Subject: Voltage regulator for our brushless generators

We build small brushless alternators for diesel generating sets and need our own automatic voltage regulator. We fit 50,000 a year. It should sit in the middle of the market. A failed one is swapped on site, not repaired.

It bolts to a flat metal panel in the terminal box with four M5 screws on 115 x 80 mm. There is room for 150 x 110 mm and 35 mm of height, not counting the harness, and it may weigh 300 g. The box has a screwed lid. The set shakes whenever it runs, and the air is damp and oily, from -25 to 60 °C. Please put no more than 12 W of heat into the box.

Supply and sensing come from the stator: 190 to 264 V, or 95 to 132 V on some sets, at 50 or 60 Hz. On 230 V machines the exciter field is 15 ohms and takes 4 A continuously, or 6 A for 10 s, with the supply down to 207 V. Voltage must hold within 1.5% from no load to full load and build up from 6 V of residual. If the engine drops a tenth below speed, voltage must already be falling, and the regulator must show it.

Our harness has 6.3 mm push-on receptacles, some 2.8 mm ones in pairs, and a fast 4 A fuse in the supply lead. A tight receptacle takes 70 N to pull off, and a fitter's hand may press on the unit with 50 N. Fitters must choose 50 or 60 Hz, and connect or bypass a remote 1 kilohm trimmer, without tools. Voltage and stability are adjusted with the set running. The underspeed point is ours to set, and tampering must show.

The maker will be an electronics firm with board assembly, moulding and press shops, and the usual suppliers of machined, cast, extruded, printed and coated parts.

# The design

**What the field asks for**

The worst electrical case is forcing: 6 A x 15 ohms = 90 V DC, with only 207 V at the input. The worst thermal case is 4 A without end in 60 °C air. Mechanically, vibration matters most, because tall capacitors on thin leads fatigue. The fitter adds 70 N on a terminal and 50 N on the top.

**Half a wave is just enough**

A linear stage that drops 90 V to the 60 V needed at 4 A burns 30 x 4 = 120 W, ten times the heat limit. The control must switch.

A rectifier bridge gives up to 0.9 x 207 = 186 V, twice the need, and takes four power devices. One thyristor on one half wave gives 0.45 x 207 = 93 V, or about 92 V after the device drops. A freewheel diode carries the field current through the other half. Two devices then do the work, and the thyristor turns off at current zero. The price is paid on low-voltage sets: at 110 V the field sees at most 0.45 x 110 = 49.5 V.

Both devices are bought TO-220 parts rated 800 V, at 16 and 20 A. A varistor and three film capacitors deal with spikes. The harness fuse carries 4/√2 = 2.8 A rms at full output, so the board has no fuse of its own.

**Starting, holding and letting go**

At 6 V no control supply exists yet. A 100 kilohm resistor from the input therefore fires a small pilot thyristor, which fires the main one. At 8.5 V peak that resistor passes at most 85 µA, too little to fire the main device directly.

Once voltage rises, a 7.5 kilohm dropper feeds the control circuit. Amplifiers compare the rectified stator voltage with a 2.5 V reference and move the firing point. A second loop measures the period, lowers the set voltage below about 95% of rated speed and lights a red LED.

There are three trimmers. Volts and Stability stay open to a screwdriver; the roll-off trimmer gets an adhesive seal that must be peeled off to turn it.

**A shallow pool instead of a full box**

Coating alone leaves the large capacitors swinging on their leads. Filling a box to the top of the heat sink takes about 96 x 131 x 28 mm = 350 cm³. Even with 50 cm³ of parts taken off, that is some 330 g of resin, over the whole mass limit.

So the board lies in an open tray 135 x 100 x 12 mm, and polyurethane is poured to 10.4 mm above the panel. This stands 4.3 mm over the board. It buries the low parts, the tallest of them by 1.3 mm, and grips the feet of the rest. Trimmer tops stand 0.9 mm clear of it.

The panel is metal, so the underside must insulate. Leads clipped 3 mm below the board's top face end 3.1 mm above the panel, with resin and a 2 mm floor between.

The tray is injection moulded in glass-filled nylon, with 1° of draft and an even 1.8 mm wall. Four hollow bosses take the M5 screws straight to the panel. They rise 1.6 mm above the resin, so their bores stay dry. The board is cut back round them, which locates it to about 0.4 mm. Ledges and nine posts hold it 2.5 mm off the floor. Resin gets underneath through an edge gap of about 1 mm, and air leaves through five 4 mm holes.

**Cooling above the resin, without losing board**

At any instant one power device carries 4 A at about 0.85 V, or 3.4 W. Using the panel as the sink would take the thyristor's live tab down to earthed metal. A flat sink on the board would cover about 54 x 53 mm, a quarter of the board's area.

A bridge keeps that area: a snubber capacitor and several resistors sit beneath it. Its 1.2 mm aluminium sheet is slotted and folded in a progressive die, and a cam tool twists the fingers. An extrusion would need cross-cutting to let air through. Sixteen fingers, 3.5 mm wide, turn upright so that air rises between them.

The bridge has about 70 cm² of surface. At 12 W/m²K that gives 3.4/(0.007 x 12) = 40 K, so about 100 °C in 60 °C air.

The devices lie on legs sloped at 60°. Their screws face 30° above the horizontal, and the driver passes over the dropper resistor behind. The thyristor's live tab sits on mica with an insulating bush; the diode's tab is insulated inside.

The 50 N hand does most harm on a free end of the top, 17.75 mm beyond the solid part of the legs. The moment is 50 x 17.75 = 888 N·mm on a section 25 x 1.2 mm between the bend notches, and the stress is 148 MPa. On a corner the end also twists, and the stress is about 180 MPa. 5052-H32 typically yields at about 190 MPa but is guaranteed only to 160 MPa, so the sheet must be thicker; 1.5 mm brings the stress below 120 MPa, but needs wider slots for the lugs in the board.

**Terminals that take both receptacles**

Twelve tinned brass blades stand in three moulded nylon strips. Each is a 6.3 x 0.8 mm tab split down the middle, so it takes one large receptacle or two small ones. The five on the main strip stand 10 mm apart, the others 5 mm.

Two soldered pins, 1.92 mm² together, carry the current. At 70 N they see 36 MPa; C260 brass yields at about 75 MPa even when fully soft. Barbs and resin help.

For site settings, a switch would have to be sealed against the liquid resin, damp and oil. Instead, two sprung bronze links push over neighbouring blades. One selects 50 or 60 Hz; the other stands in for the remote trimmer. A jumper in the harness, across terminals 3 and 4, sets the lower input range.

**Building it**

1. Reflow the small parts. Press blades into strips and clinch nuts into the sink.
2. Insert leaded parts, strips and sink, and spread the sink's forked lugs under the board.
3. Drop in the power devices and screw them down before soldering, so that no joint is left strained. Solder and test.
4. Lay the board in the tray, pour and cure.
5. Fit the links, calibrate, then add seal and label.

**Check against the brief**

- Room: met without the cover called for below, at 135 x 100 mm and 30.1 mm high. That leaves 4.9 mm of height for the cover; to be checked with it on.
- Mass: met without the cover, at 243 g. The cover, the sink's thicker sheet and any steel sleeves may together add 57 g at most; to be weighed.
- Mounting and swap on site: met for fit, with four 6 mm holes on 115 x 80 mm and push-on leads. Nylon creeps under the screw heads, so the clamping force that lasts is to be worked out; if it is too low, the bosses need steel sleeves.
- Field: 4 A is well inside the device ratings; the heating of the board's tracks is to be tested. 6 A at 207 V has only about 2 V in hand, so it is to be tested.
- Input ranges, 1.5% regulation, build-up from 6 V and underspeed behaviour: provided for, to be tested on a machine.
- Heat: the devices give 3.4 W and the dropper at most 264²/(2 x 7500) = 4.6 W. With the small resistors the total is about 10 W against 12 W; to be tested.
- Air at 60 °C: junctions are estimated near 107 °C against 150 °C; to be tested, as are -25 °C, damp, oil and vibration.
- Receptacles: sizes met. The blades take the 70 N pull by calculation; their solder joints and the resin's bond are to be tested.
- 50 N hand load: missed on the heat sink, with about 180 MPa against 160 MPa, until its sheet is thicker; on the varistor and the tall capacitors, to be tested.
- Site settings without tools: provided for by the links. They offer fingers only 2.8 mm above the blade tips, so pulling them by hand is to be tested, as is their grip under vibration.
- Adjustment while running: missed. Both trimmers can be reached from above, but only beside live metal; their range is to be tested on a machine.
- Visible tampering: a missing seal shows it; whether a seal can be peeled off and put back unseen is to be tested.
- Middle-market cost: not costed; to be worked out for 50,000 a year before release.

Some weaknesses stay open. A 15 ohm field on a 110 V set gets little more than 3 A; the buyer has yet to say what such sets need. Nothing on the board limits or times an overload, so the circuit must gain a timed limiter, and 6 A puts 4.2 A rms through the 4 A fuse, so that 10 s needs testing too. With Stability fully anticlockwise the set hunts; a fixed resistor must keep the trimmer out of that range. If the trimmer link falls off, voltage drops, so it needs a firmer grip if vibration loosens it. Potting rules out repair, which the brief allows.

The gravest weakness is a hazard. The sink and blades count as live and the box lid is their guard, so a fitter who adjusts a running set works beside live metal. Before release, and before anyone adjusts it on a running set, the regulator needs a vented insulating cover that keeps fingers and a slipping screwdriver off all live metal, with Volts and Stability still in reach, the LED and the roll-off seal still in view and the links, once the set is stopped, still set without tools. Still to be worked out are how it is held, how it closes round the harness receptacles, how it gives access to the links and how large its vents must be. The sink's temperature and the 50 N hand must then be tested with the cover on. The model does not have this cover yet.

design.py (build123d, millimetres) builds the pieces and their assembly, and ends with product, the parts list, where each made piece names the folder of its shop programs. Its other words: bodies: what moves as one, the first standing still; joins: how the copies of a body hold; joints: a tree, each at 0 in the pose drawn; holds_by: the pair that keeps a setting, or hand, or load; flexible: thin and springy; order: each copy with the way it comes from, and how far; show: about six seconds of the product at work; stands: false if it is held, hung or bolted down; mounted: what a wall, door or bench holds; set: formed after fitting; comes_out: pulls right out; part_of: the larger machine; in_place: wound, tied or threaded where it sits; yearly: how many are made in a year; spec: the ratings, loads, sizes and flows of such a product; tools: tool points with their payload.

FILE: design.py
"""Potted automatic voltage regulator for a brushless alternator: 4 A to the exciter field, at up to 90 V from 230 V or 45 V from 110 V."""
from functools import cache
from math import radians, tan

from build123d import *


# Tray
TRAY_W, TRAY_L, TRAY_H, TRAY_R = 100, 135, 12, 2.8
WALL, DRAFT, RIM_R = 1.8, 1, 0.4
FLOOR, RIB = 2, 1.4
MOUNT_X, MOUNT_Y, MOUNT_D, BOSS_D = 80, 115, 6, 13.5  # four M5 screws in the alternator's terminal box
LEDGE_REACH = 8.7  # from a boss's axis inward
POST_D, POSTS = 2.4, [(-22, -62), (18, -62), (45, -38.5), (45, 38.3), (45, 9), (-45, 10), (-45, -38), (0, 62), (-3, -3)]
RESIN_Z = 10.4

# Board; its top face is z = 0 for all that stands on it
BOARD_W, BOARD_L, BOARD_T, BOARD_Z, BOSS_GAP = 94, 129, 1.6, 4.5, 0.5
DECK = BOARD_Z + BOARD_T
VENT_D, VENTS = 4, [(-5, 2), (-10, 23), (21, -5), (23, -37), (3, 56)]  # resin runs down and air comes up
LEAD_L = 3  # leads as clipped

# Heat sink; places on a leg count down the slope from the corner of the top
SINK_AT = (3.5, -15.5)
SINK_L, SINK_TOP, SINK_H, SINK_T, SINK_R, SLOPE = 54.5, 29, 23.9, 1.2, 1.2, 60
SPINE_W, TWIST_L = 19, 4
FINGERS, FINGER_W, FINGER_PITCH, FINGER_FIRST = 4, 3.5, 4.7, 5.7  # the last: to the first finger's lower edge
BAND_AT = 22
RELIEF_L = 2  # a notch at each end of the top's bends
SKIRT_H, LUG_W, LUG_L, LUG_PITCH, LUG_SLOT = 2.9, 4.8, 3, 26, (5.7, 1.5)
FORK_W, SPLAY_AT, SPLAY = 1.2, 1.3, 0.8  # each lug is a fork, spread under the board
SINK_FOOT = SINK_TOP + 2 * (SINK_H - SKIRT_H) / tan(radians(SLOPE))
DEVICE_X, DEVICE_AT, DEVICE_HOLE, SINK_HOLE = 2, 8.5, 3.6, 4.2
LABEL_L, LABEL_W, LABEL_R, FILM_T = 52, 24, 2, 0.1

# TO-220 packages. The diode's tab is insulated inside; the thyristor's is live, and lies on mica
TO220_W, TO220_L, TO220_T, TAB_T, TAB_L, TAB_TO_HOLE, LEAD_PITCH, LEAD_HIGH = 10, 15.4, 4.5, 1.3, 6.4, 2.8, 2.54, 2.6
LEAD_W, LEAD_T, LEAD_ROW, LEAD_HOLE = 0.8, 0.5, 30.3, 1.3  # the row counts from the sink's middle
SPREAD_FROM, SPREAD_TO = 5.4, 2.9  # heights between which cathode and gate leave the anode
MICA_W, MICA_L, MICA_T, BUSH_D, BUSH_T, BUSH_L, WASHER_T = 14, 19, 0.1, 7, 1.2, 1.6, 0.5

# Terminals
STRIP_W, STRIP_H, STRIP_END, SLOT_PITCH, SLOT_L, SLOT_W = 10.5, 7, 2, 2.5, 8, 1.4
STRIP_FOOT = 1
GRIP_AT, GRIP_L, GRIP_GAP = 2.6, 0.8, 0.72
GRIP_MOUTH, GRIP_LEAD = 1.1, 1  # the ribs open out at the top
SEAT_Z, SEAT_W = 2.5, 0.8  # a ledge at each end of a slot stops the blade
BLADE_W, BLADE_T, BLADE_L = 6.3, 0.8, 8  # IEC 61210 tab 6.3 x 0.8, split into two of 2.8 x 0.8
DETENT_D, DETENT_DOWN, BEVEL_L, TIP_T = 1.8, 4.5, 1.1, 0.4  # its detent hole and its 10 degree bevels
SPLIT_W, EYE_D, EYE_DOWN, LEAD_IN = 0.8, 1.1, 2.2, 0.7
ROOT_W, ROOT_H = 7.7, 7.5
BARB_BITE, BARB_Z, BARB_L = 0.15, 5, 1.5  # a barb on each edge cuts into the slot's end
PIN_W, PIN_PITCH, PIN_HOLE, PIN_TOP = 1.2, 3, 1.7, 1.2  # the pins pass between the ribs
STRIPS = {"Main strip": (-7, -57, 0, 17, 4),  # x, y, angle, slots, slots from blade to blade; 8, 7, 6, F1, F2
          "Option strip": (40.3, -38.5, 90, 7, 2),  # 1, 2, 3, 4
          "Frequency strip": (40, 40.8, 90, 5, 2)}  # 50, C, 60
LINK_T, LINK_W, LINK_H, LINK_R, LINK_Z = 0.3, 4.8, 9.5, 0.9, 8.8
LINK_SPAN = 2 * SLOT_PITCH - BLADE_T
ROLL_AT, ROLL_R, ROLL_H, ROLL_ANGLE = BLADE_W / 2, 0.9, 6, 274  # receptacle for a 6.3 x 0.8 tab, as sprung open by it
MOUTH_W, MOUTH_L = 0.5, 2.2  # lead-in at the foot of each roll
TOE_W, TOE_DOWN, TOE_ANGLE, TOE_L = 3.6, 0.3, 30, 0.9  # each leg's end is turned in, and finds the blade
DIMPLE_D, DIMPLE_H, DIMPLE_Z = 0.6, 0.25, ROOT_H + BLADE_L - DETENT_DOWN - LINK_Z  # latches in the detent

TRIMMER_W, TRIMMER_H, ROTOR_D, ROTOR_H, TRIMMER_TURN, SEAL_D = 9.6, 5.2, 3.6, 2, 270, 9
TICKS, TICK_R, PIP_D, PIP_AT = 16, 2.8, 0.7, (-3.1, 3)
ROTOR_SET = {"Volts": 60, "Stability": 90, "Roll-off": 120}  # the last puts the knee at 95% of rated speed


def pair(pitch):
    return [(-pitch / 2, 0), (pitch / 2, 0)]


# Packages: hole in the board, and the leads from pin 1 on
TRIMMER = (0.8, [(-LEAD_PITCH, 0), (0, -LEAD_PITCH), (LEAD_PITCH, 0)])
TO92 = (0.8, [(-LEAD_PITCH, 0), (0, 0), (LEAD_PITCH, 0)])
TO92_MAINS = (0.8, [(-LEAD_PITCH, 0), (0, 0), (4.4, 0)])
SMALL_BOX, MID_BOX, LARGE_BOX, BEAD, DISC = (0.8, pair(5)), (1.1, pair(15)), (1.1, pair(22.5)), (0.8, pair(LEAD_PITCH)), (1.3, pair(10))
AXIAL, LONG_AXIAL, CAN, WIREWOUND = (1.2, pair(12.7)), (1.2, pair(15.24)), (0.9, pair(18)), (1.2, pair(45.72))

# Parts that stand out of the resin: what is bought, finish, grams, package, {reference: (x, y, angle)}
GREY, BLACK, BLUE = "#8b979e plastic", "#101214 plastic", "#2a7fdc plastic"
PARTS = {
    "Dropper resistor": ("wirewound resistor 7k5 10 W", "#3f6258 paint", 4, WIREWOUND, {"R1": (0.3, 23.3, 0)}),
    "Start resistor": ("metal oxide resistor 100k 2 W", BLACK, 0.7, LONG_AXIAL, {"R2": (-34.5, -8.5, 180)}),
    "Sensing resistor": ("metal film resistor 78k7 1 W", "#3d86e0 paint", 0.5, AXIAL, {"R3": (20.5, -31.5, 0)}),
    "Suppression resistor": ("miniature wirewound resistor 100R 2 W", "#3d86e0 paint", 0.5, AXIAL, {"R4": (-36.5, -45, 0)}),
    "Varistor": ("varistor 20 mm 300 V AC", "#3f8a45 paint", 5, DISC, {"RV4": (-40, -26, 90)}),
    "Line capacitor": ("film capacitor 100nF 1000 V", GREY, 3, LARGE_BOX, {"C1": (-33.8, -26.7, 270)}),
    "Snubber capacitor": ("film capacitor 10nF 1000 V", GREY, 1.3, MID_BOX, {"C2": (-16, -48, 180), "C3": (-13, -15.5, 180)}),
    "Reservoir capacitor": ("axial electrolytic capacitor 22uF 100 V, 5000 h at 105 C", BLACK, 1.2, CAN, {"C4": (-33, 0.7, 180)}),
    "Tantalum 2u2": ("tantalum capacitor 2.2uF 25 V, case A", "#dba521 paint", 0.2, BEAD, {"C6": (-43.4, 23.5, 180)}),
    "Tantalum 1u": ("tantalum capacitor 1uF 35 V, case A", "#dba521 paint", 0.2, BEAD, {"C5": (-43, 17.8, 180), "C7": (24.5, 57, 0)}),
    "Capacitor 470n": ("film capacitor 470nF 63 V", GREY, 0.3, SMALL_BOX, {"C8": (-44, 29.5, 270)}),
    "Capacitor 220n": ("film capacitor 220nF 63 V", GREY, 0.2, SMALL_BOX, {"C9": (-26.4, 60.6, 180), "C10": (23.4, 53.4, 0), "C11": (-10.4, 48.3, 0)}),
    "Capacitor 100n": ("film capacitor 100nF 100 V", GREY, 0.2, SMALL_BOX, {"C12": (-37.3, 32.2, 180), "C13": (-10.4, 51, 0), "C14": (-41.8, 47, 180)}),
    "Capacitor 47n": ("film capacitor 47nF 100 V", GREY, 0.2, SMALL_BOX, {"C15": (0.4, 33, 0), "C16": (-10.4, 42.6, 180)}),
    "Capacitor 10n": ("film capacitor 10nF 100 V", GREY, 0.2, SMALL_BOX, {"C17": (44.8, -23.3, 270), "C18": (33, -28.7, 90)}),
    "Capacitor 3n3": ("film capacitor 3.3nF 100 V", GREY, 0.2, SMALL_BOX, {"C20": (-37.3, 27.6, 180)}),
    "Capacitor 1n": ("film capacitor 1nF 100 V", GREY, 0.2, SMALL_BOX, {"C19": (23.4, 50, 0)}),
    "Pilot thyristor": ("thyristor S8X8ES1 TO-92 800 V", BLACK, 0.2, TO92_MAINS, {"Q2": (36.4, 3.2, 180)}),
    "Transistor": ("transistor BC546B TO-92", BLACK, 0.2, TO92, {"Q3": (39, -8, 180), "Q4": (42.6, 3.2, 90)}),
    "Reference": ("voltage reference LM285Z-2.5 TO-92", BLACK, 0.2, TO92, {"U3": (-10, 57.5, 0)}),
    "LED": ("LED 5 mm red, low-current HLMP-4700", "#8c1410 plastic", 0.3, BEAD, {"D2": (29.8, 23.3, 90)}),
    "Volts trimmer": ("cermet trimmer 3386P 2k", BLUE, 0.7, TRIMMER, {"RV1": (23.3, -56.8, 0)}),
    "Stability trimmer": ("cermet trimmer 3386P 100k", BLUE, 0.7, TRIMMER, {"RV2": (12.3, 58.3, 0)}),
    "Roll-off trimmer": ("cermet trimmer 3386P 200k", BLUE, 0.7, TRIMMER, {"RV3": (40, 25, 0)}),
}

# Low parts that the resin buries: package: (room, {reference: (x, y, angle)})
BURIED = {
    "R0805": ((3, 1.6, 0.9), {"R11": (-17, 57.5, 0), "R12": (-17, 54.5, 180), "R13": (-29, 53, 0), "R14": (-29, 50, 180), "R15": (-35, 40, 180),
                              "R16": (-23, 51, 90), "R17": (-2, 50, 180), "R18": (-2, 47, 0), "R19": (12, 50.5, 0), "R20": (17, 50.5, 90),
                              "R21": (19.5, 57.5, 270), "R22": (-30, 29, 0), "R23": (8, 51.5, 180), "R24": (25, 61.5, 180), "R25": (42.5, 15.5, 270),
                              "R26": (-7, 36, 0), "R27": (-41, 37, 180), "R28": (-39.5, 42, 90), "R29": (-23, 33.5, 180), "R30": (21, 41, 0),
                              "R31": (21, 38, 0), "R32": (29, 35, 0), "R33": (29, 38, 0), "R34": (29, 41, 0), "R35": (29, 30, 0),
                              "R36": (36, -13, 0), "R37": (41, -13, 0), "R39": (37.5, 11.5, 180), "R40": (25, -47.5, 180), "R41": (42.5, 10.5, 270)}),
    "C0805": ((3, 1.6, 1.2), {"C21": (-29.9, 42, 180), "C22": (5.1, 42, 180)}),
    "R1206": ((4.2, 1.9, 1), {"R38": (37.5, 8.5, 0)}),
    "R2512": ((7.3, 3.5, 1.4), {"R10": (-28.2, 12, 90)}),
    "SOD-123": ((4.4, 2, 1.8), {"D4": (-40.5, 10, 270), "D5": (-32.5, 46.5, 0), "D6": (-35, 23, 180), "D7": (-28.5, 33.5, 0), "D9": (2.6, 50, 0)}),
    "SMA": ((6.6, 3.1, 2.6), {"D8": (27, -8.5, 90)}),
    "SO-14": ((7, 8.8, 2), {"U1": (-24, 42, 0), "U2": (11, 42, 0)}),
    "R0207": ((12, 2.7, 2.95), {"R5": (27, -20.5, 90), "R6": (14, -20.5, 90), "R7": (14, -6.5, 90), "R8": (20, 3.2, 0), "R9": (-22, -22.3, 180)}),
    "DO-41": ((12.5, 2.8, 3), {"D3": (-7.5, -27, 0)}),
}
BURIED_LEADS, FILLET_H = {"R0207": (0.8, pair(10.16)), "DO-41": (1.1, pair(10.16))}, 1.2

BASE = (Align.CENTER, Align.CENTER, Align.MIN)
TOP = (Align.CENTER, Align.CENTER, Align.MAX)
MOUNTS = [(sx * MOUNT_X / 2, sy * MOUNT_Y / 2) for sx in (-1, 1) for sy in (-1, 1)]
SINK = Pos(*SINK_AT, DECK)
LUGS = [(SINK_AT[0] + sx * LUG_PITCH / 2, SINK_AT[1] + sy * (SINK_FOOT - SINK_T) / 2) for sx in (-1, 1) for sy in (-1, 1)]
FRONT, BACK = -1, 1
DIODE_LEADS = [(-LEAD_PITCH, -LEAD_PITCH), (LEAD_PITCH, LEAD_PITCH)]  # at the case, at the board
THYRISTOR_LEADS = [(k * LEAD_PITCH, 2 * k * LEAD_PITCH) for k in (-1, 0, 1)]


def on_board(x, y, angle=0):
    return Location((x, y, DECK), angle)


def places(piece):
    return [on_board(*at) for at in PARTS[piece][4].values()]


def in_plan(place, points):
    return [tuple((place * Pos(*p)).position)[:2] for p in points]


def leg(side):
    """The outer face of a leg of the sink: the origin on the top's corner, -y down the slope."""
    return Rot(Z=90 + 90 * side) * Pos(0, -SINK_TOP / 2, SINK_H) * Rot(X=SLOPE)


def seat(side):
    return Pos(X=DEVICE_X) * leg(side) * Pos(Y=-DEVICE_AT)


def device_pins(side, leads):
    return [(SINK_AT[0] + DEVICE_X - side * x, SINK_AT[1] + side * LEAD_ROW) for _, x in leads]


def blade_places(strip):
    x, y, angle, slots, step = STRIPS[strip]
    return [on_board(x, y, angle) * Pos(X=(k - slots // 2) * SLOT_PITCH) * Rot(Z=90) for k in range(0, slots, step)]


BLADES = [(strip, place) for strip in STRIPS for place in blade_places(strip)]
LINKS = [Pos(0, SLOT_PITCH, LINK_Z) * blade_places(strip)[0] for strip in ("Option strip", "Frequency strip")]
ROTORS = {name: places(f"{name} trimmer")[0] * Location((0, 0, TRIMMER_H - ROTOR_H), angle) for name, angle in ROTOR_SET.items()}

# Plated holes: {reference: (hole, places from pin 1 on)}
BURIED_HOLES = {ref: (hole, in_plan(on_board(*at), pins)) for name, (hole, pins) in BURIED_LEADS.items() for ref, at in BURIED[name][1].items()}
HOLES = BURIED_HOLES | {ref: (hole, in_plan(on_board(*at), pins)) for *_, (hole, pins), refs in PARTS.values() for ref, at in refs.items()}
HOLES |= {f"J{k}": (PIN_HOLE, in_plan(place, pair(PIN_PITCH))) for k, (_, place) in enumerate(BLADES, 1)}
HOLES |= {"D1": (LEAD_HOLE, device_pins(FRONT, DIODE_LEADS)), "Q1": (LEAD_HOLE, device_pins(BACK, THYRISTOR_LEADS))}


def tray_room(top):
    """The inside of the tray, up to a level."""
    with BuildPart() as room:
        with BuildSketch(Plane.XY.offset(TRAY_H)):
            RectangleRounded(TRAY_W - 2 * WALL, TRAY_L - 2 * WALL, TRAY_R - WALL)
        extrude(amount=FLOOR - TRAY_H, taper=DRAFT)
        fillet(room.edges().group_by(Axis.Z)[0], RIB / 2)
        split(bisect_by=Plane.XY.offset(top), keep=Keep.BOTTOM)
    return room.part


@cache
def make_tray():
    with BuildPart() as tray:
        with BuildSketch(Plane.XY.offset(TRAY_H)):
            RectangleRounded(TRAY_W, TRAY_L, TRAY_R)
        extrude(amount=-TRAY_H, taper=DRAFT)
        fillet(tray.edges().group_by(Axis.Z)[0], WALL)
        add(tray_room(TRAY_H), mode=Mode.SUBTRACT)
        with Locations(*[(x, y, FLOOR) for x, y in MOUNTS]):
            Cone(BOSS_D / 2 + (TRAY_H - FLOOR) * tan(radians(DRAFT)), BOSS_D / 2, TRAY_H - FLOOR, align=BASE)
        # Ribs tie each boss to two walls and, with the posts, carry the board
        reach = LEDGE_REACH + (TRAY_W - MOUNT_X - WALL) / 2
        for size, spacing in (((reach, RIB), (TRAY_W - WALL - reach, MOUNT_Y)), ((RIB, reach), (MOUNT_X, TRAY_L - WALL - reach))):
            with BuildSketch(Plane.XY.offset(FLOOR)):
                with GridLocations(*spacing, 2, 2):
                    Rectangle(*size)
            extrude(amount=BOARD_Z - FLOOR, taper=DRAFT)
        with Locations(*[(x, y, FLOOR) for x, y in POSTS]):
            Cone(POST_D / 2, POST_D / 2 - 0.1, BOARD_Z - FLOOR, align=BASE)
        with Locations(*MOUNTS):
            Cone(MOUNT_D / 2 + TRAY_H * tan(radians(DRAFT)), MOUNT_D / 2, TRAY_H, align=BASE, mode=Mode.SUBTRACT)
        fillet(tray.edges().group_by(Axis.Z)[-1], RIM_R)
    return tray.part


def board_outline():
    # Cut back round the bosses, which locate it
    radius = BOSS_D / 2 + BOSS_GAP
    with BuildSketch() as outline:
        Rectangle(BOARD_W, BOARD_L)
        with GridLocations(MOUNT_X + 2 * radius, MOUNT_Y + 2 * radius, 2, 2):
            RectangleRounded(4 * radius, 4 * radius, radius, mode=Mode.SUBTRACT)
    return outline.sketch


def make_board(soldered=False):
    with BuildPart() as board:
        with BuildSketch():
            add(board_outline())
            with Locations(*LUGS):
                SlotOverall(*LUG_SLOT, mode=Mode.SUBTRACT)
            for d, points in [(VENT_D, VENTS), *([] if soldered else HOLES.values())]:
                with Locations(*points):
                    Circle(d / 2, mode=Mode.SUBTRACT)
        extrude(amount=BOARD_T)
    return board.part


def bridge(inset=0, below=0):
    """The room under the sink's outer face, or so much further in, as seen along x."""
    half = [(SINK_FOOT / 2, -below - inset), (SINK_FOOT / 2, SKIRT_H), (SINK_TOP / 2, SINK_H)]
    with BuildSketch() as section:
        Polygon(*half, *[(-y, z) for y, z in reversed(half)], align=None)
        fillet(section.vertices().filter_by(lambda v: v.Y > 0), SINK_R + SINK_T)
        if inset:
            offset(amount=-inset)
    return section.sketch


def finger(way):
    """A cooling finger along x: it leaves the leg in the leg's plane and is twisted upright about its lower outer edge."""
    with BuildPart() as fin:
        for k in range(3):
            with BuildSketch(Plane.YZ.offset(way * (SPINE_W + k * TWIST_L) / 2)) as section:
                Rectangle(FINGER_W, SINK_T, rotation=k * (90 - SLOPE) / 2, align=(Align.MIN, Align.MAX))
        loft()
        extrude(section.sketch, amount=way * ((SINK_L - SPINE_W) / 2 - TWIST_L))
    return fin.part


def prong(splay):
    """Half a lug, as (x, z) from the lug's middle; its tip is chamfered."""
    inner, outer, tip = FORK_W / 2, LUG_W / 2, 0.4
    return [(outer, 0), (outer, -SPLAY_AT), (outer + splay * (1 - tip / (LUG_L - SPLAY_AT)), tip - LUG_L),
            (outer + splay - tip, -LUG_L), (inner + splay, -LUG_L), (inner, -SPLAY_AT), (inner, 0)]


@cache
def make_heat_sink(splay=SPLAY):
    wing, fingers = (SINK_L - SPINE_W) / 2, [finger(-1), finger(1)]
    flat = SINK_TOP - 2 * (SINK_R + SINK_T) * tan(radians(SLOPE / 2))
    with BuildPart() as sink:
        with BuildSketch(Plane.YZ):
            add(bridge())
            add(bridge(SINK_T), mode=Mode.SUBTRACT)
        extrude(amount=SINK_L / 2, both=True)
        for side in (FRONT, BACK):
            with Locations(leg(side) * Pos(Y=-BAND_AT / 2), Pos(0, side * (flat + BAND_AT) / 2, SINK_H)):
                with GridLocations(SINK_L - wing, 0, 2, 1):
                    Box(wing, BAND_AT, 3 * SINK_T, mode=Mode.SUBTRACT)
            with Locations(*[leg(side) * Pos(Y=-FINGER_FIRST - k * FINGER_PITCH) for k in range(FINGERS)]):
                add(fingers)
            with Locations(seat(side)):
                Cylinder(SINK_HOLE / 2, 3 * SINK_T, mode=Mode.SUBTRACT)
            with BuildSketch(Plane.XZ.offset(side * (SINK_FOOT - SINK_T) / 2)):
                with GridLocations(LUG_PITCH, 0, 2, 1):
                    Polygon(*reversed(prong(splay)), align=None)
                mirror(about=Plane.YZ)
            extrude(amount=SINK_T / 2, both=True)
        with Locations((0, 0, SINK_H)):  # beside the legs the top runs on flat
            with GridLocations(SINK_L - wing, 0, 2, 1):
                Box(wing, SINK_TOP, SINK_T, align=TOP)
            with GridLocations(SPINE_W + SINK_T, SINK_TOP - RELIEF_L, 2, 2):
                Box(SINK_T, RELIEF_L, SINK_T, align=TOP, mode=Mode.SUBTRACT)
    return sink.part


def strip_slots(name):
    """The room in a strip's slots. Four ribs in each grip a blade; their lands alone have no draft."""
    with BuildPart() as slot:
        for length, floor in ((SLOT_L, SEAT_Z), (SLOT_L - 2 * SEAT_W, STRIP_FOOT)):
            with BuildSketch(Plane.XY.offset(STRIP_H)):
                Rectangle(SLOT_W, length)
            extrude(amount=floor - STRIP_H, taper=DRAFT)
        with BuildSketch(Plane.XZ.offset(GRIP_AT), Plane.XZ.offset(-GRIP_AT)):
            Polygon((GRIP_GAP / 2, 0), (SLOT_W, 0), (SLOT_W, STRIP_H), (GRIP_MOUTH / 2, STRIP_H), (GRIP_GAP / 2, STRIP_H - GRIP_LEAD), align=None)
            mirror(about=Plane.YZ)
        extrude(amount=GRIP_L / 2, both=True, mode=Mode.SUBTRACT)
    return GridLocations(SLOT_PITCH, 0, STRIPS[name][3], 1) * slot.part


@cache
def make_strip(name):
    slots = strip_slots(name)
    length = (len(slots) - 1) * SLOT_PITCH + 2 * STRIP_END
    with BuildPart() as strip:
        with BuildSketch(Plane.XY.offset(STRIP_H)):
            RectangleRounded(length, STRIP_W, 0.4)
        extrude(amount=-STRIP_H, taper=-DRAFT)
        add(slots, mode=Mode.SUBTRACT)
        Box(length - 2 * STRIP_FOOT, 2 * STRIP_W, STRIP_FOOT, align=BASE, mode=Mode.SUBTRACT)  # lets the resin in
    return strip.part


BLADE_TOP = ROOT_H + BLADE_L
EYES, DETENT = [(side * (BLADE_W + SPLIT_W) / 4, BLADE_TOP - EYE_DOWN) for side in (-1, 1)], (0, BLADE_TOP - DETENT_DOWN)


def blade_outline():
    """Corners as (x, z, radius), without the split."""
    inner, outer = (PIN_PITCH - PIN_W) / 2, (PIN_PITCH + PIN_W) / 2
    half = [(inner, PIN_TOP, 0.4), (inner, -LEAD_L, 0.4), (outer, -LEAD_L, 0.4), (outer, SEAT_Z, 0.4), (ROOT_W / 2, SEAT_Z, 0.2),
            (ROOT_W / 2, BARB_Z - BARB_L, 0), (SLOT_L / 2 + BARB_BITE, BARB_Z, 0), (ROOT_W / 2, BARB_Z, 0),
            (ROOT_W / 2, ROOT_H, 0.2), (BLADE_W / 2, ROOT_H, 0.4), (BLADE_W / 2, BLADE_TOP - LEAD_IN, 0.4),
            (BLADE_W / 2 - LEAD_IN, BLADE_TOP, 0.4), (SPLIT_W / 2 + LEAD_IN, BLADE_TOP, 0.4)]
    return [*half, (0, BLADE_TOP - SPLIT_W / 2 - LEAD_IN, 0.4), *[(-x, z, r) for x, z, r in reversed(half)]]


def blade_section(past=3):
    """The blade as seen along x, and so far past both ends."""
    half = [(BLADE_T / 2, -LEAD_L - past), (BLADE_T / 2, BLADE_TOP - BEVEL_L), (TIP_T / 2, BLADE_TOP), (TIP_T / 2, BLADE_TOP + past)]
    return half + [(-y, z) for y, z in reversed(half)]


@cache
def make_blade():
    with BuildPart() as blade:
        with BuildSketch(Plane.XZ) as flat:
            Polygon(*[(x, z) for x, z, _ in blade_outline()], align=None)
            for x, z, r in blade_outline():
                if r:
                    fillet(flat.vertices().sort_by_distance((x, z))[0], r)
            with Locations((0, BLADE_TOP)):
                SlotOverall(2 * BLADE_L, SPLIT_W, rotation=90, mode=Mode.SUBTRACT)
            with Locations(DETENT):
                Circle(DETENT_D / 2, mode=Mode.SUBTRACT)
            with Locations(*EYES):
                Circle(EYE_D / 2, mode=Mode.SUBTRACT)
        extrude(amount=BLADE_T / 2, both=True)
        with BuildSketch(Plane.YZ):
            Polygon(*blade_section(), align=None)
        extrude(amount=SLOT_L, both=True, mode=Mode.INTERSECT)
    return blade.part


def make_link():
    """A U that drops between two blades; each leg's rolls reach round a blade and press on its far face."""
    with BuildPart() as link:
        with BuildSketch(Plane.YZ) as arch:
            Rectangle(LINK_SPAN, 2 * LINK_H)
            fillet(arch.vertices(), LINK_R + LINK_T)
            offset(amount=-LINK_T, mode=Mode.SUBTRACT)
            Rectangle(LINK_SPAN, LINK_H, align=Align.MIN, mode=Mode.INTERSECT)
        extrude(amount=LINK_W / 2)
        with Locations((0, LINK_SPAN / 2 - LINK_T)):
            Box(ROLL_AT, LINK_T, ROLL_H, align=Align.MIN)
            Box(TOE_W / 2, LINK_T, TOE_DOWN, align=(Align.MIN, Align.MIN, Align.MAX))
        revolve(link.faces().sort_by(Axis.X)[-1], Axis((ROLL_AT, LINK_SPAN / 2 + ROLL_R, 0), (0, 0, 1)), ROLL_ANGLE)
        revolve(link.faces().sort_by(Axis.Z)[0], Axis((0, LINK_SPAN / 2 - LINK_T - LINK_R, -TOE_DOWN), (-1, 0, 0)), TOE_ANGLE)
        extrude(link.faces().sort_by(Axis.Z)[0], TOE_L)
        with BuildSketch(Plane.YZ):
            with Locations((LINK_SPAN / 2 + BLADE_T, 0)):
                Polygon((0, 0), (MOUTH_W, 0), (0, MOUTH_L), align=None)
        extrude(amount=ROLL_AT, mode=Mode.SUBTRACT)
        mirror(about=Plane.YZ)
        for inset, mode in ((0, Mode.ADD), (LINK_T, Mode.SUBTRACT)):
            with Locations(Location((0, LINK_SPAN / 2 - inset, DIMPLE_Z), (-90, 0, 0))):
                Cone(DIMPLE_D / 2 + DIMPLE_H, DIMPLE_D / 2, DIMPLE_H, align=BASE, mode=mode)
        mirror(about=Plane.XZ)
    return link.part


def make_label():
    with BuildPart() as label:
        with BuildSketch():
            RectangleRounded(LABEL_L, LABEL_W, LABEL_R)
        extrude(amount=FILM_T)
    return label.part


def make_seal():
    with BuildPart() as seal:
        Cylinder(SEAL_D / 2, 2 * FILM_T, align=BASE)
    return seal.part


def leads(package, top):
    """Straight leads, 0.3 under their holes."""
    with BuildPart() as wires:
        with Locations(*[(x, y, -LEAD_L) for x, y in package[1]]):
            Cylinder((package[0] - 0.3) / 2, LEAD_L + top, align=BASE)
    return wires.part


def make_box_capacitor(package, length, width, height):
    with BuildPart() as capacitor:
        Box(length, width, height, align=BASE)
        fillet(capacitor.edges().filter_by(lambda e: e.center().Z > 0), 0.3)
        add(leads(package, 1))
    return capacitor.part


def make_axial(package, length, d, high, corner, waist=0, kink=0):
    """A round body that lies along x, its axis so high.
    waist: how much it narrows between its end caps; kink: a crimp in each lead that stands on the board."""
    half = package[1][1][0]
    crimp = [(half, -0.1), (half - kink, kink), (half, 2 * kink)] if kink else []
    lead = [(half, -LEAD_L), *crimp, (half, high)]
    with BuildPart() as part:
        with BuildLine(Plane.XZ):
            FilletPolyline(*[(-x, z) for x, z in lead], *reversed(lead), radius=1)
        with BuildSketch(Plane(origin=(-half, 0, -LEAD_L))):
            Circle((package[0] - 0.3) / 2)
        sweep()
        with BuildSketch(Plane.XY.offset(high)) as section:
            Rectangle(length, d / 2, align=(Align.CENTER, Align.MIN))
            fillet(section.vertices().group_by(Axis.Y)[-1], corner)
            if waist:
                with Locations((0, d - waist / 2)):
                    SlotOverall(0.7 * length, d, mode=Mode.SUBTRACT)
        revolve(axis=Axis((0, 0, high), (1, 0, 0)))
    return part.part


def make_varistor(d=21.5, thick=5.5, high=12):
    with BuildPart() as varistor:
        with BuildSketch(Plane.XY.offset(high)):
            Ellipse(d / 2, thick / 2)
            SlotOverall(d, 0.7 * thick)
            split(bisect_by=Plane.YZ)
        revolve(axis=Axis((0, 0, high), (0, 1, 0)))
        add(leads(DISC, high))
    return varistor.part


def make_bead(d=3.6, high=5.4):
    with BuildPart() as bead:
        with Locations((0, 0, 1)):
            Cylinder(d / 2, high - 1, align=BASE)
        with Locations((0, 0, high)):
            Sphere(d / 2, arc_size1=0, align=BASE)
        add(leads(BEAD, 2))
    return bead.part


def make_led(d=5, high=8.6, lift=1):
    with BuildPart() as led:
        with Locations((0, 0, lift)):
            Cylinder(d / 2 + 0.4, 1, align=BASE)
            Cylinder(d / 2, high - d / 2, align=BASE)
        with Locations((0, 0, lift + high - d / 2)):
            Sphere(d / 2, arc_size1=0, align=BASE)
        add(leads(BEAD, 2))
    return led.part


def make_to92(package, d=4.8, flat=1.4, high=4.5, lift=0.8):
    (first, _), _, (last, _) = package[1]
    with BuildPart() as part:
        with Locations((0, 0, lift)):
            Cylinder(d / 2, high, align=BASE)
        split(bisect_by=Plane.XZ.offset(flat), keep=Keep.BOTTOM)
        fillet(part.edges().group_by(Axis.Z)[-1], 0.5)
        add(leads(package, lift + 0.2))
        for x, root in ((first, -LEAD_PITCH / 2), (last, LEAD_PITCH / 2)):  # outer leads cranked apart
            with Locations(((x + root) / 2, 0, lift)):
                Box(abs(x - root) + 0.6, 0.6, 0.5)
    return part.part


def make_trimmer():
    with BuildPart() as trimmer:
        Box(TRIMMER_W, TRIMMER_W, TRIMMER_H, align=BASE)
        fillet(trimmer.edges().filter_by(Axis.Z), 0.3)
        with Locations((0, TRIMMER_W / 2)):
            Box(TRIMMER_W - 2, 0.8, TRIMMER_H, align=BASE, mode=Mode.SUBTRACT)
        with Locations((0, 0, TRIMMER_H)):
            Hole(ROTOR_D / 2 + 0.05, ROTOR_H)
            with PolarLocations(TICK_R, TICKS):
                Box(0.9, 0.25, 0.2, mode=Mode.SUBTRACT)
            with Locations(PIP_AT):
                Hole(PIP_D / 2, 0.2)
        add(leads(TRIMMER, 1))
    return trimmer.part


def make_rotor():
    with BuildPart() as rotor:
        Cylinder(ROTOR_D / 2, ROTOR_H, align=BASE)
        with Locations((0, 0, ROTOR_H)):
            Box(ROTOR_D, 0.7, 0.9, align=TOP, mode=Mode.SUBTRACT)
    return rotor.part


def make_to220(pins, lift=0):
    """On its back, the tab's hole at the origin; the leads are spread, and bent once to stand square to the board."""
    slanted = seat(FRONT) * Pos(-DEVICE_X, 0, lift)
    start = (slanted * Pos(0, TAB_TO_HOLE - TO220_L + 1, LEAD_HIGH)).position
    knee = start.Z - (LEAD_ROW + start.Y) * tan(radians(SLOPE))
    with BuildPart() as wires:
        with BuildSketch(Plane.YZ):
            with BuildLine():
                FilletPolyline((start.Y, start.Z), (-LEAD_ROW, knee), (-LEAD_ROW, -2 * LEAD_L), radius=1)
                offset(amount=LEAD_T / 2)
            make_face()
        extrude(amount=TO220_W, both=True)
        with BuildSketch(Plane.XZ):
            for root, tip in pins:
                way = [(tip, -LEAD_L), (tip, SPREAD_TO), (root, SPREAD_FROM), (root, SINK_H)]
                Polygon(*[(x + LEAD_W / 2, z) for x, z in way], *[(x - LEAD_W / 2, z) for x, z in reversed(way)], align=None)
        extrude(amount=2 * LEAD_ROW, mode=Mode.INTERSECT)
    with BuildPart() as device:
        with Locations((0, TAB_TO_HOLE)):
            Box(TO220_W, TO220_L, TAB_T, align=(Align.CENTER, Align.MAX, Align.MIN))
        chamfer(device.edges().filter_by(Axis.Z).group_by(Axis.Y)[-1], 1)
        with Locations((0, TAB_TO_HOLE - TAB_L)):
            Box(TO220_W, TO220_L - TAB_L, TO220_T, align=(Align.CENTER, Align.MAX, Align.MIN))
        Hole(DEVICE_HOLE / 2)
        add(slanted.inverse() * wires.part)
    return device.part


def make_mica():
    with BuildPart() as mica:
        with Locations((0, TAB_TO_HOLE - TO220_L / 2)):
            Box(MICA_W, MICA_L, MICA_T, align=BASE)
        Hole(DEVICE_HOLE / 2)
    return mica.part


def make_bush():
    with BuildPart() as bush:
        Cylinder(BUSH_D / 2, BUSH_T, align=BASE)
        Cylinder(DEVICE_HOLE / 2 - 0.05, BUSH_L, align=TOP)
        Hole(3.05 / 2)
    return bush.part


def make_washer():
    with BuildPart() as washer:
        Cylinder(6 / 2, WASHER_T, align=BASE)
        Hole(3.2 / 2)
    return washer.part


def make_screw():
    with BuildPart() as screw:
        Cylinder(5.6 / 2, 2.4, align=BASE)
        fillet(screw.edges().sort_by(Axis.Z)[-1], 1.3)
        Cylinder(3 / 2, 8, align=TOP)
        with Locations((0, 0, 2.4)):
            with PolarLocations(0, 2, 0, 180):
                Box(3, 0.7, 1.5, align=TOP, mode=Mode.SUBTRACT)
    return screw.part


def make_nut():
    with BuildPart() as nut:
        Cylinder(6.3 / 2, 1.5, align=BASE)
        Cylinder(SINK_HOLE / 2, 0.9, align=TOP)
        Hole(3 / 2)
    return nut.part


@cache
def fitted():
    """All that stands on the board, in its place: {piece: copies}."""
    small_box, resistor, bead, trimmer = make_box_capacitor(SMALL_BOX, 7.2, 2.5, 6.5), make_axial(AXIAL, 10, 3.8, 2.6, 1, 0.6), make_bead(), make_trimmer()
    shapes = {"Dropper resistor": make_axial(WIREWOUND, 36, 7.2, 12, 0.5, kink=1.5), "Reservoir capacitor": make_axial(CAN, 13, 6.3, 3.4, 1.5),
              "Line capacitor": make_box_capacitor(LARGE_BOX, 26.5, 6, 15), "Snubber capacitor": make_box_capacitor(MID_BOX, 18, 5, 11),
              "Capacitor 470n": make_box_capacitor(SMALL_BOX, 7.2, 3.5, 7.5), "Varistor": make_varistor(), "LED": make_led(),
              "Pilot thyristor": make_to92(TO92_MAINS), "Start resistor": make_axial(LONG_AXIAL, 12, 4.4, 2.4, 1.1, 0.6)}
    usual = [(SMALL_BOX, small_box), (AXIAL, resistor), (BEAD, bead), (TRIMMER, trimmer), (TO92, make_to92(TO92))]
    shapes = {name: shape for name, row in PARTS.items() for package, shape in usual if package == row[3]} | shapes
    return {**{name: [place * shapes[name] for place in places(name)] for name in PARTS},
            **{name: [on_board(*row[:3]) * make_strip(name)] for name, row in STRIPS.items()},
            "Blade": [place * make_blade() for _, place in BLADES],
            "Heat sink": [SINK * make_heat_sink()],
            "Mica pad": [SINK * seat(BACK) * make_mica()],
            "Freewheel diode": [SINK * seat(FRONT) * make_to220(DIODE_LEADS)],
            "Thyristor": [SINK * seat(BACK) * Pos(Z=MICA_T) * make_to220(THYRISTOR_LEADS, MICA_T)]}


def make_potting():
    # The resin lies level, without the meniscus round each part
    sunk = [make_tray(), Pos(Z=BOARD_Z) * make_board(soldered=True), *[copy for copies in fitted().values() for copy in copies]]
    sunk += [on_board(*at) * Box(*room, align=BASE) for room, refs in BURIED.values() for at in refs.values()]
    sunk += [Pos(*at, BOARD_Z) * Cylinder(hole + 0.1, FILLET_H, align=TOP) for hole, points in BURIED_HOLES.values() for at in points]
    # Solder coats the blades' pins
    sunk += [place * Pos(x, 0, STRIP_FOOT) * Cylinder(PIN_HOLE / 2 + 0.1, STRIP_FOOT + LEAD_L + 0.2, align=TOP) for _, place in BLADES for x, _ in pair(PIN_PITCH)]
    # The film of resin that creeps up a slot beside its blade is left out
    sunk += [place * Pos(Z=STRIP_FOOT) * Box(SLOT_L, SLOT_W, STRIP_H, align=BASE) for _, place in BLADES]
    with BuildPart() as potting:
        add(tray_room(RESIN_Z))
        add(sunk, mode=Mode.SUBTRACT)
    return potting.solids().sort_by(SortBy.VOLUME)[-1]  # the bosses' bores stay dry


if __name__ == "__main__":
    parts, seats, rotor, link = fitted(), [SINK * seat(FRONT), SINK * seat(BACK)], make_rotor(), make_link()
    clamps = [seats[0] * Pos(Z=TAB_T), seats[1] * Pos(Z=MICA_T + TAB_T + BUSH_T)]
    assembly = Compound(children=[
        Location() * make_tray(),  # Tray-1
        Pos(Z=BOARD_Z) * make_board(),  # Board-1
        Location() * make_potting(),  # Potting-1
        *parts["Heat sink"],  # Heat sink
        *parts["Mica pad"],  # Mica pad
        *parts["Freewheel diode"],  # Freewheel diode
        *parts["Thyristor"],  # Thyristor
        seats[1] * Pos(Z=MICA_T + TAB_T) * make_bush(),  # Insulating bush-1
        *[at * make_washer() for at in clamps],  # Washer
        *[at * Pos(Z=WASHER_T) * make_washer() for at in clamps],  # Spring washer
        *[at * Pos(Z=2 * WASHER_T) * make_screw() for at in clamps],  # Screw
        *[at * Pos(Z=-SINK_T) * Rot(X=180) * make_nut() for at in seats],  # Clinch nut
        SINK * Pos(Z=SINK_H) * make_label(),  # Label-1
        *parts["Main strip"],  # Main strip
        *parts["Option strip"],  # Option strip
        *parts["Frequency strip"],  # Frequency strip
        *parts["Blade"],  # Blade
        *[place * link for place in LINKS],  # Link
        *parts["Dropper resistor"],  # Dropper resistor
        *parts["Start resistor"],  # Start resistor
        *parts["Sensing resistor"],  # Sensing resistor
        *parts["Suppression resistor"],  # Suppression resistor
        *parts["Varistor"],  # Varistor
        *parts["Line capacitor"],  # Line capacitor
        *parts["Snubber capacitor"],  # Snubber capacitor
        *parts["Reservoir capacitor"],  # Reservoir capacitor
        *parts["Tantalum 2u2"],  # Tantalum 2u2
        *parts["Tantalum 1u"],  # Tantalum 1u
        *parts["Capacitor 470n"],  # Capacitor 470n
        *parts["Capacitor 220n"],  # Capacitor 220n
        *parts["Capacitor 100n"],  # Capacitor 100n
        *parts["Capacitor 47n"],  # Capacitor 47n
        *parts["Capacitor 10n"],  # Capacitor 10n
        *parts["Capacitor 3n3"],  # Capacitor 3n3
        *parts["Capacitor 1n"],  # Capacitor 1n
        *parts["Pilot thyristor"],  # Pilot thyristor
        *parts["Transistor"],  # Transistor
        *parts["Reference"],  # Reference
        *parts["LED"],  # LED
        *parts["Volts trimmer"],  # Volts trimmer
        *parts["Stability trimmer"],  # Stability trimmer
        *parts["Roll-off trimmer"],  # Roll-off trimmer
        ROTORS["Volts"] * rotor,  # Volts rotor-1
        ROTORS["Stability"] * rotor,  # Stability rotor-1
        ROTORS["Roll-off"] * rotor,  # Roll-off rotor-1
        ROTORS["Roll-off"] * Pos(Z=ROTOR_H) * make_seal(),  # Trimmer seal-1
    ])

UP = [0, 0, 1]
LEADED = [f"{name}-{k + 1}" for name, row in PARTS.items() for k in range(len(row[4]))]
BLADES_OF = {strip: [f"Blade-{k}" for k, (of, _) in enumerate(BLADES, 1) if of == strip] for strip in STRIPS}


def onto_leg(side, *copies, way=1):
    return [{"put": [copy], "from": way * seat(side).z_axis.direction, "travel": 12} for copy in copies]


def from_above(*copies):
    return {"put": list(copies), "from": UP, "travel": 35}


product = {
    "name": "Generator automatic voltage regulator",
    "yearly": 50000,
    "part_of": "generating set",
    "stands": False,
    "mounted": ["Tray-1"],
    "pieces": {
        "Tray": {"folder": "tray", "material": "PA6-GF30 V0", "finish": "#262b31 plastic"},
        "Board": {"folder": "board", "material": "FR4"},
        "Potting": {"folder": "potting", "material": "cast polyurethane", "finish": "#08090a plastic"},
        "Heat sink": {"folder": "heat_sink", "material": "aluminium 5052-H32", "finish": "black anodised", "set": True},
        **{name: {"folder": name.lower().replace(" ", "_"), "material": "PA6-GF30 V0", "finish": "#4fa8d8 plastic"} for name in STRIPS},
        "Blade": {"folder": "blade", "material": "brass C260", "finish": "tin"},
        "Link": {"folder": "link", "material": "phosphor bronze", "finish": "tin", "flexible": True},
        "Label": {"folder": "label", "material": "polyester film", "finish": "white plastic"},
        "Trimmer seal": {"folder": "trimmer_seal", "material": "polyester film", "finish": "#1f6fe0 plastic"},
        "Thyristor": {"bought": "thyristor TN1605H-8T TO-220 800 V 16 A, junction to 150 C", "finish": BLACK, "grams": 2},
        "Freewheel diode": {"bought": "rectifier diode TO-220AC 800 V 20 A, insulated tab, junction to 150 C", "finish": BLACK, "grams": 2},
        "Mica pad": {"bought": "TO-220 mica insulator, greased", "material": "mica sheet", "finish": "#5a5c58 plastic", "grams": 0.1},
        "Insulating bush": {"bought": "TO-220 insulating bush M3", "material": "PPS-GF40", "finish": BLACK, "grams": 0.1},
        "Washer": {"bought": "small washer ISO 7092 3.2 x 6 x 0.5", "material": "steel", "finish": "blackened steel", "grams": 0.1},
        "Spring washer": {"bought": "curved spring washer DIN 137 A 3.2 x 6", "material": "spring steel", "finish": "blackened steel", "grams": 0.1},
        "Screw": {"bought": "ISO7045 M3x8", "finish": "blackened steel"},
        "Clinch nut": {"bought": "CLINCH M3"},
        **{name: {"bought": bought, "finish": finish, "grams": grams} for name, (bought, finish, grams, *_) in PARTS.items()},
        **{f"{name} rotor": {"bought": PARTS[f"{name} trimmer"][0], "finish": "white plastic", "grams": 0.1} for name in ROTORS},
    },
    "bodies": {"regulator": ["Tray-1"], "volts": ["Volts rotor-1"], "stability": ["Stability rotor-1"], "roll-off": ["Roll-off rotor-1"],
               "trim link": ["Link-1"], "frequency link": ["Link-2"]},
    "joins": [
        *[[copy, "Board-1", "solder"] for copy in [*LEADED, "Thyristor-1", "Freewheel diode-1"]],
        *[[blade, other, how] for strip, blades in BLADES_OF.items() for blade in blades for other, how in ((f"{strip}-1", "press"), ("Board-1", "solder"))],
        # The resin also bonds to every blade and soldered part that stands in it
        *[["Potting-1", f"{name}-1", "glue"] for name in ("Tray", "Board", "Heat sink", *STRIPS)],
        ["Heat sink-1", "Board-1", "stake"],
        *[[f"Clinch nut-{k}", "Heat sink-1", "press"] for k in (1, 2)],
        ["Label-1", "Heat sink-1", "glue"],
        ["Trimmer seal-1", "Roll-off trimmer-1", "glue"],
    ],
    "joints": [
        # Roll-off is set before its seal goes on, and can be turned again only with the seal peeled off
        *[{"name": name.lower(), "type": "hinge", "on": "regulator", "moves": name.lower(), "at": ROTORS[name].position, "axis": UP,
           "range": [90 - ROTOR_SET[name] + way * TRIMMER_TURN / 2 for way in (-1, 1)], "holds_by": [f"{name} trimmer-1", f"{name} rotor-1"]}
          for name in ROTORS],
        # A link grips two blades, and goes on C-60 (60 Hz) or 3-4 (110 V) just as well
        *[{"name": name, "type": "slide", "on": "regulator", "moves": name, "at": LINKS[k].position, "axis": UP, "range": [0, 10],
           "comes_out": True, "holds_by": [f"Link-{k + 1}", BLADES_OF[strip][0]]}
          for k, (name, strip) in enumerate((("trim link", "Option strip"), ("frequency link", "Frequency strip")))],
    ],
    "order": [
        *[{"group": strip, "steps": [{"put": [f"{strip}-1"]}, from_above(*blades)]} for strip, blades in BLADES_OF.items()],
        {"group": "sink", "steps": [{"put": ["Heat sink-1"]}, *onto_leg(FRONT, "Clinch nut-1", way=-1), *onto_leg(BACK, "Clinch nut-2", way=-1)]},
        {"group": "board", "steps": [
            {"put": ["Board-1"]},  # with the low parts on it
            *[from_above(copy) for copy in LEADED if "trimmer" not in copy],
            *[from_above(f"{name} trimmer-1", f"{name} rotor-1") for name in ROTORS],
            *[from_above(f"@{group}") for group in (*STRIPS, "sink")],
            # Each device drops into its holes beside the staked sink, and is screwed tight before it is soldered
            *[from_above(copy) for copy in ("Freewheel diode-1", "Mica pad-1", "Thyristor-1")],
            *onto_leg(FRONT, "Washer-1", "Spring washer-1", "Screw-1"),
            *onto_leg(BACK, "Insulating bush-1", "Washer-2", "Spring washer-2", "Screw-2")]},
        {"put": ["Tray-1"]},
        from_above("@board"),
        {"put": ["Potting-1"], "in_place": "poured"},
        from_above("Link-1", "Link-2"),
        from_above("Trimmer seal-1", "Label-1"),
    ],
    "show": [
        {"move": {"frequency link": 10}, "seconds": 1}, {"move": {"frequency link": 0}, "seconds": 1},
        {"light": True, "seconds": 1}, {"light": False, "seconds": 0.5},  # the LED burns until the set is up to speed
        {"move": {"volts": 160}, "seconds": 0.8}, {"move": {"volts": -20}, "seconds": 1}, {"move": {"stability": -60}, "seconds": 0.8},
    ],
    # Blades and sink count as live and nothing is earthed: the lid of the alternator's terminal box guards them.
    # It takes 190 to 264 V, or 95 to 132 V with the set's jumper on 3-4, at 50 or 60 Hz. The field gets 0.45 of that at most; amps is its DC, 6 for 10 s.
    # It has no fuse of its own: ka holds behind the set's fuse in the lead to terminal 7, 10 x 38 gR 4 A.
    "spec": {"volts": 230, "amps": 4, "hz": 50, "ka": 3, "watts_lost": 10, "cooling": "AN", "celsius": [-40, 70], "ambient": 70,
             "size": [TRAY_W, TRAY_L, None], "grams": 243,
             "loads": [{"on": "Blade-1", "newtons": 80, "way": UP}, {"on": "Heat sink-1", "newtons": 100, "way": [0, 0, -1], "at": [*SINK_AT, DECK + SINK_H]}],
             "mates": [["Tray-1", f"holes {MOUNT_Y}"], ["Tray-1", f"holes {MOUNT_X}"], ["Blade-1", "spade 6.3"]],
             "swap": {"pull": UP, "grip": "Tray-1", "live": False, "tools": True}},
}
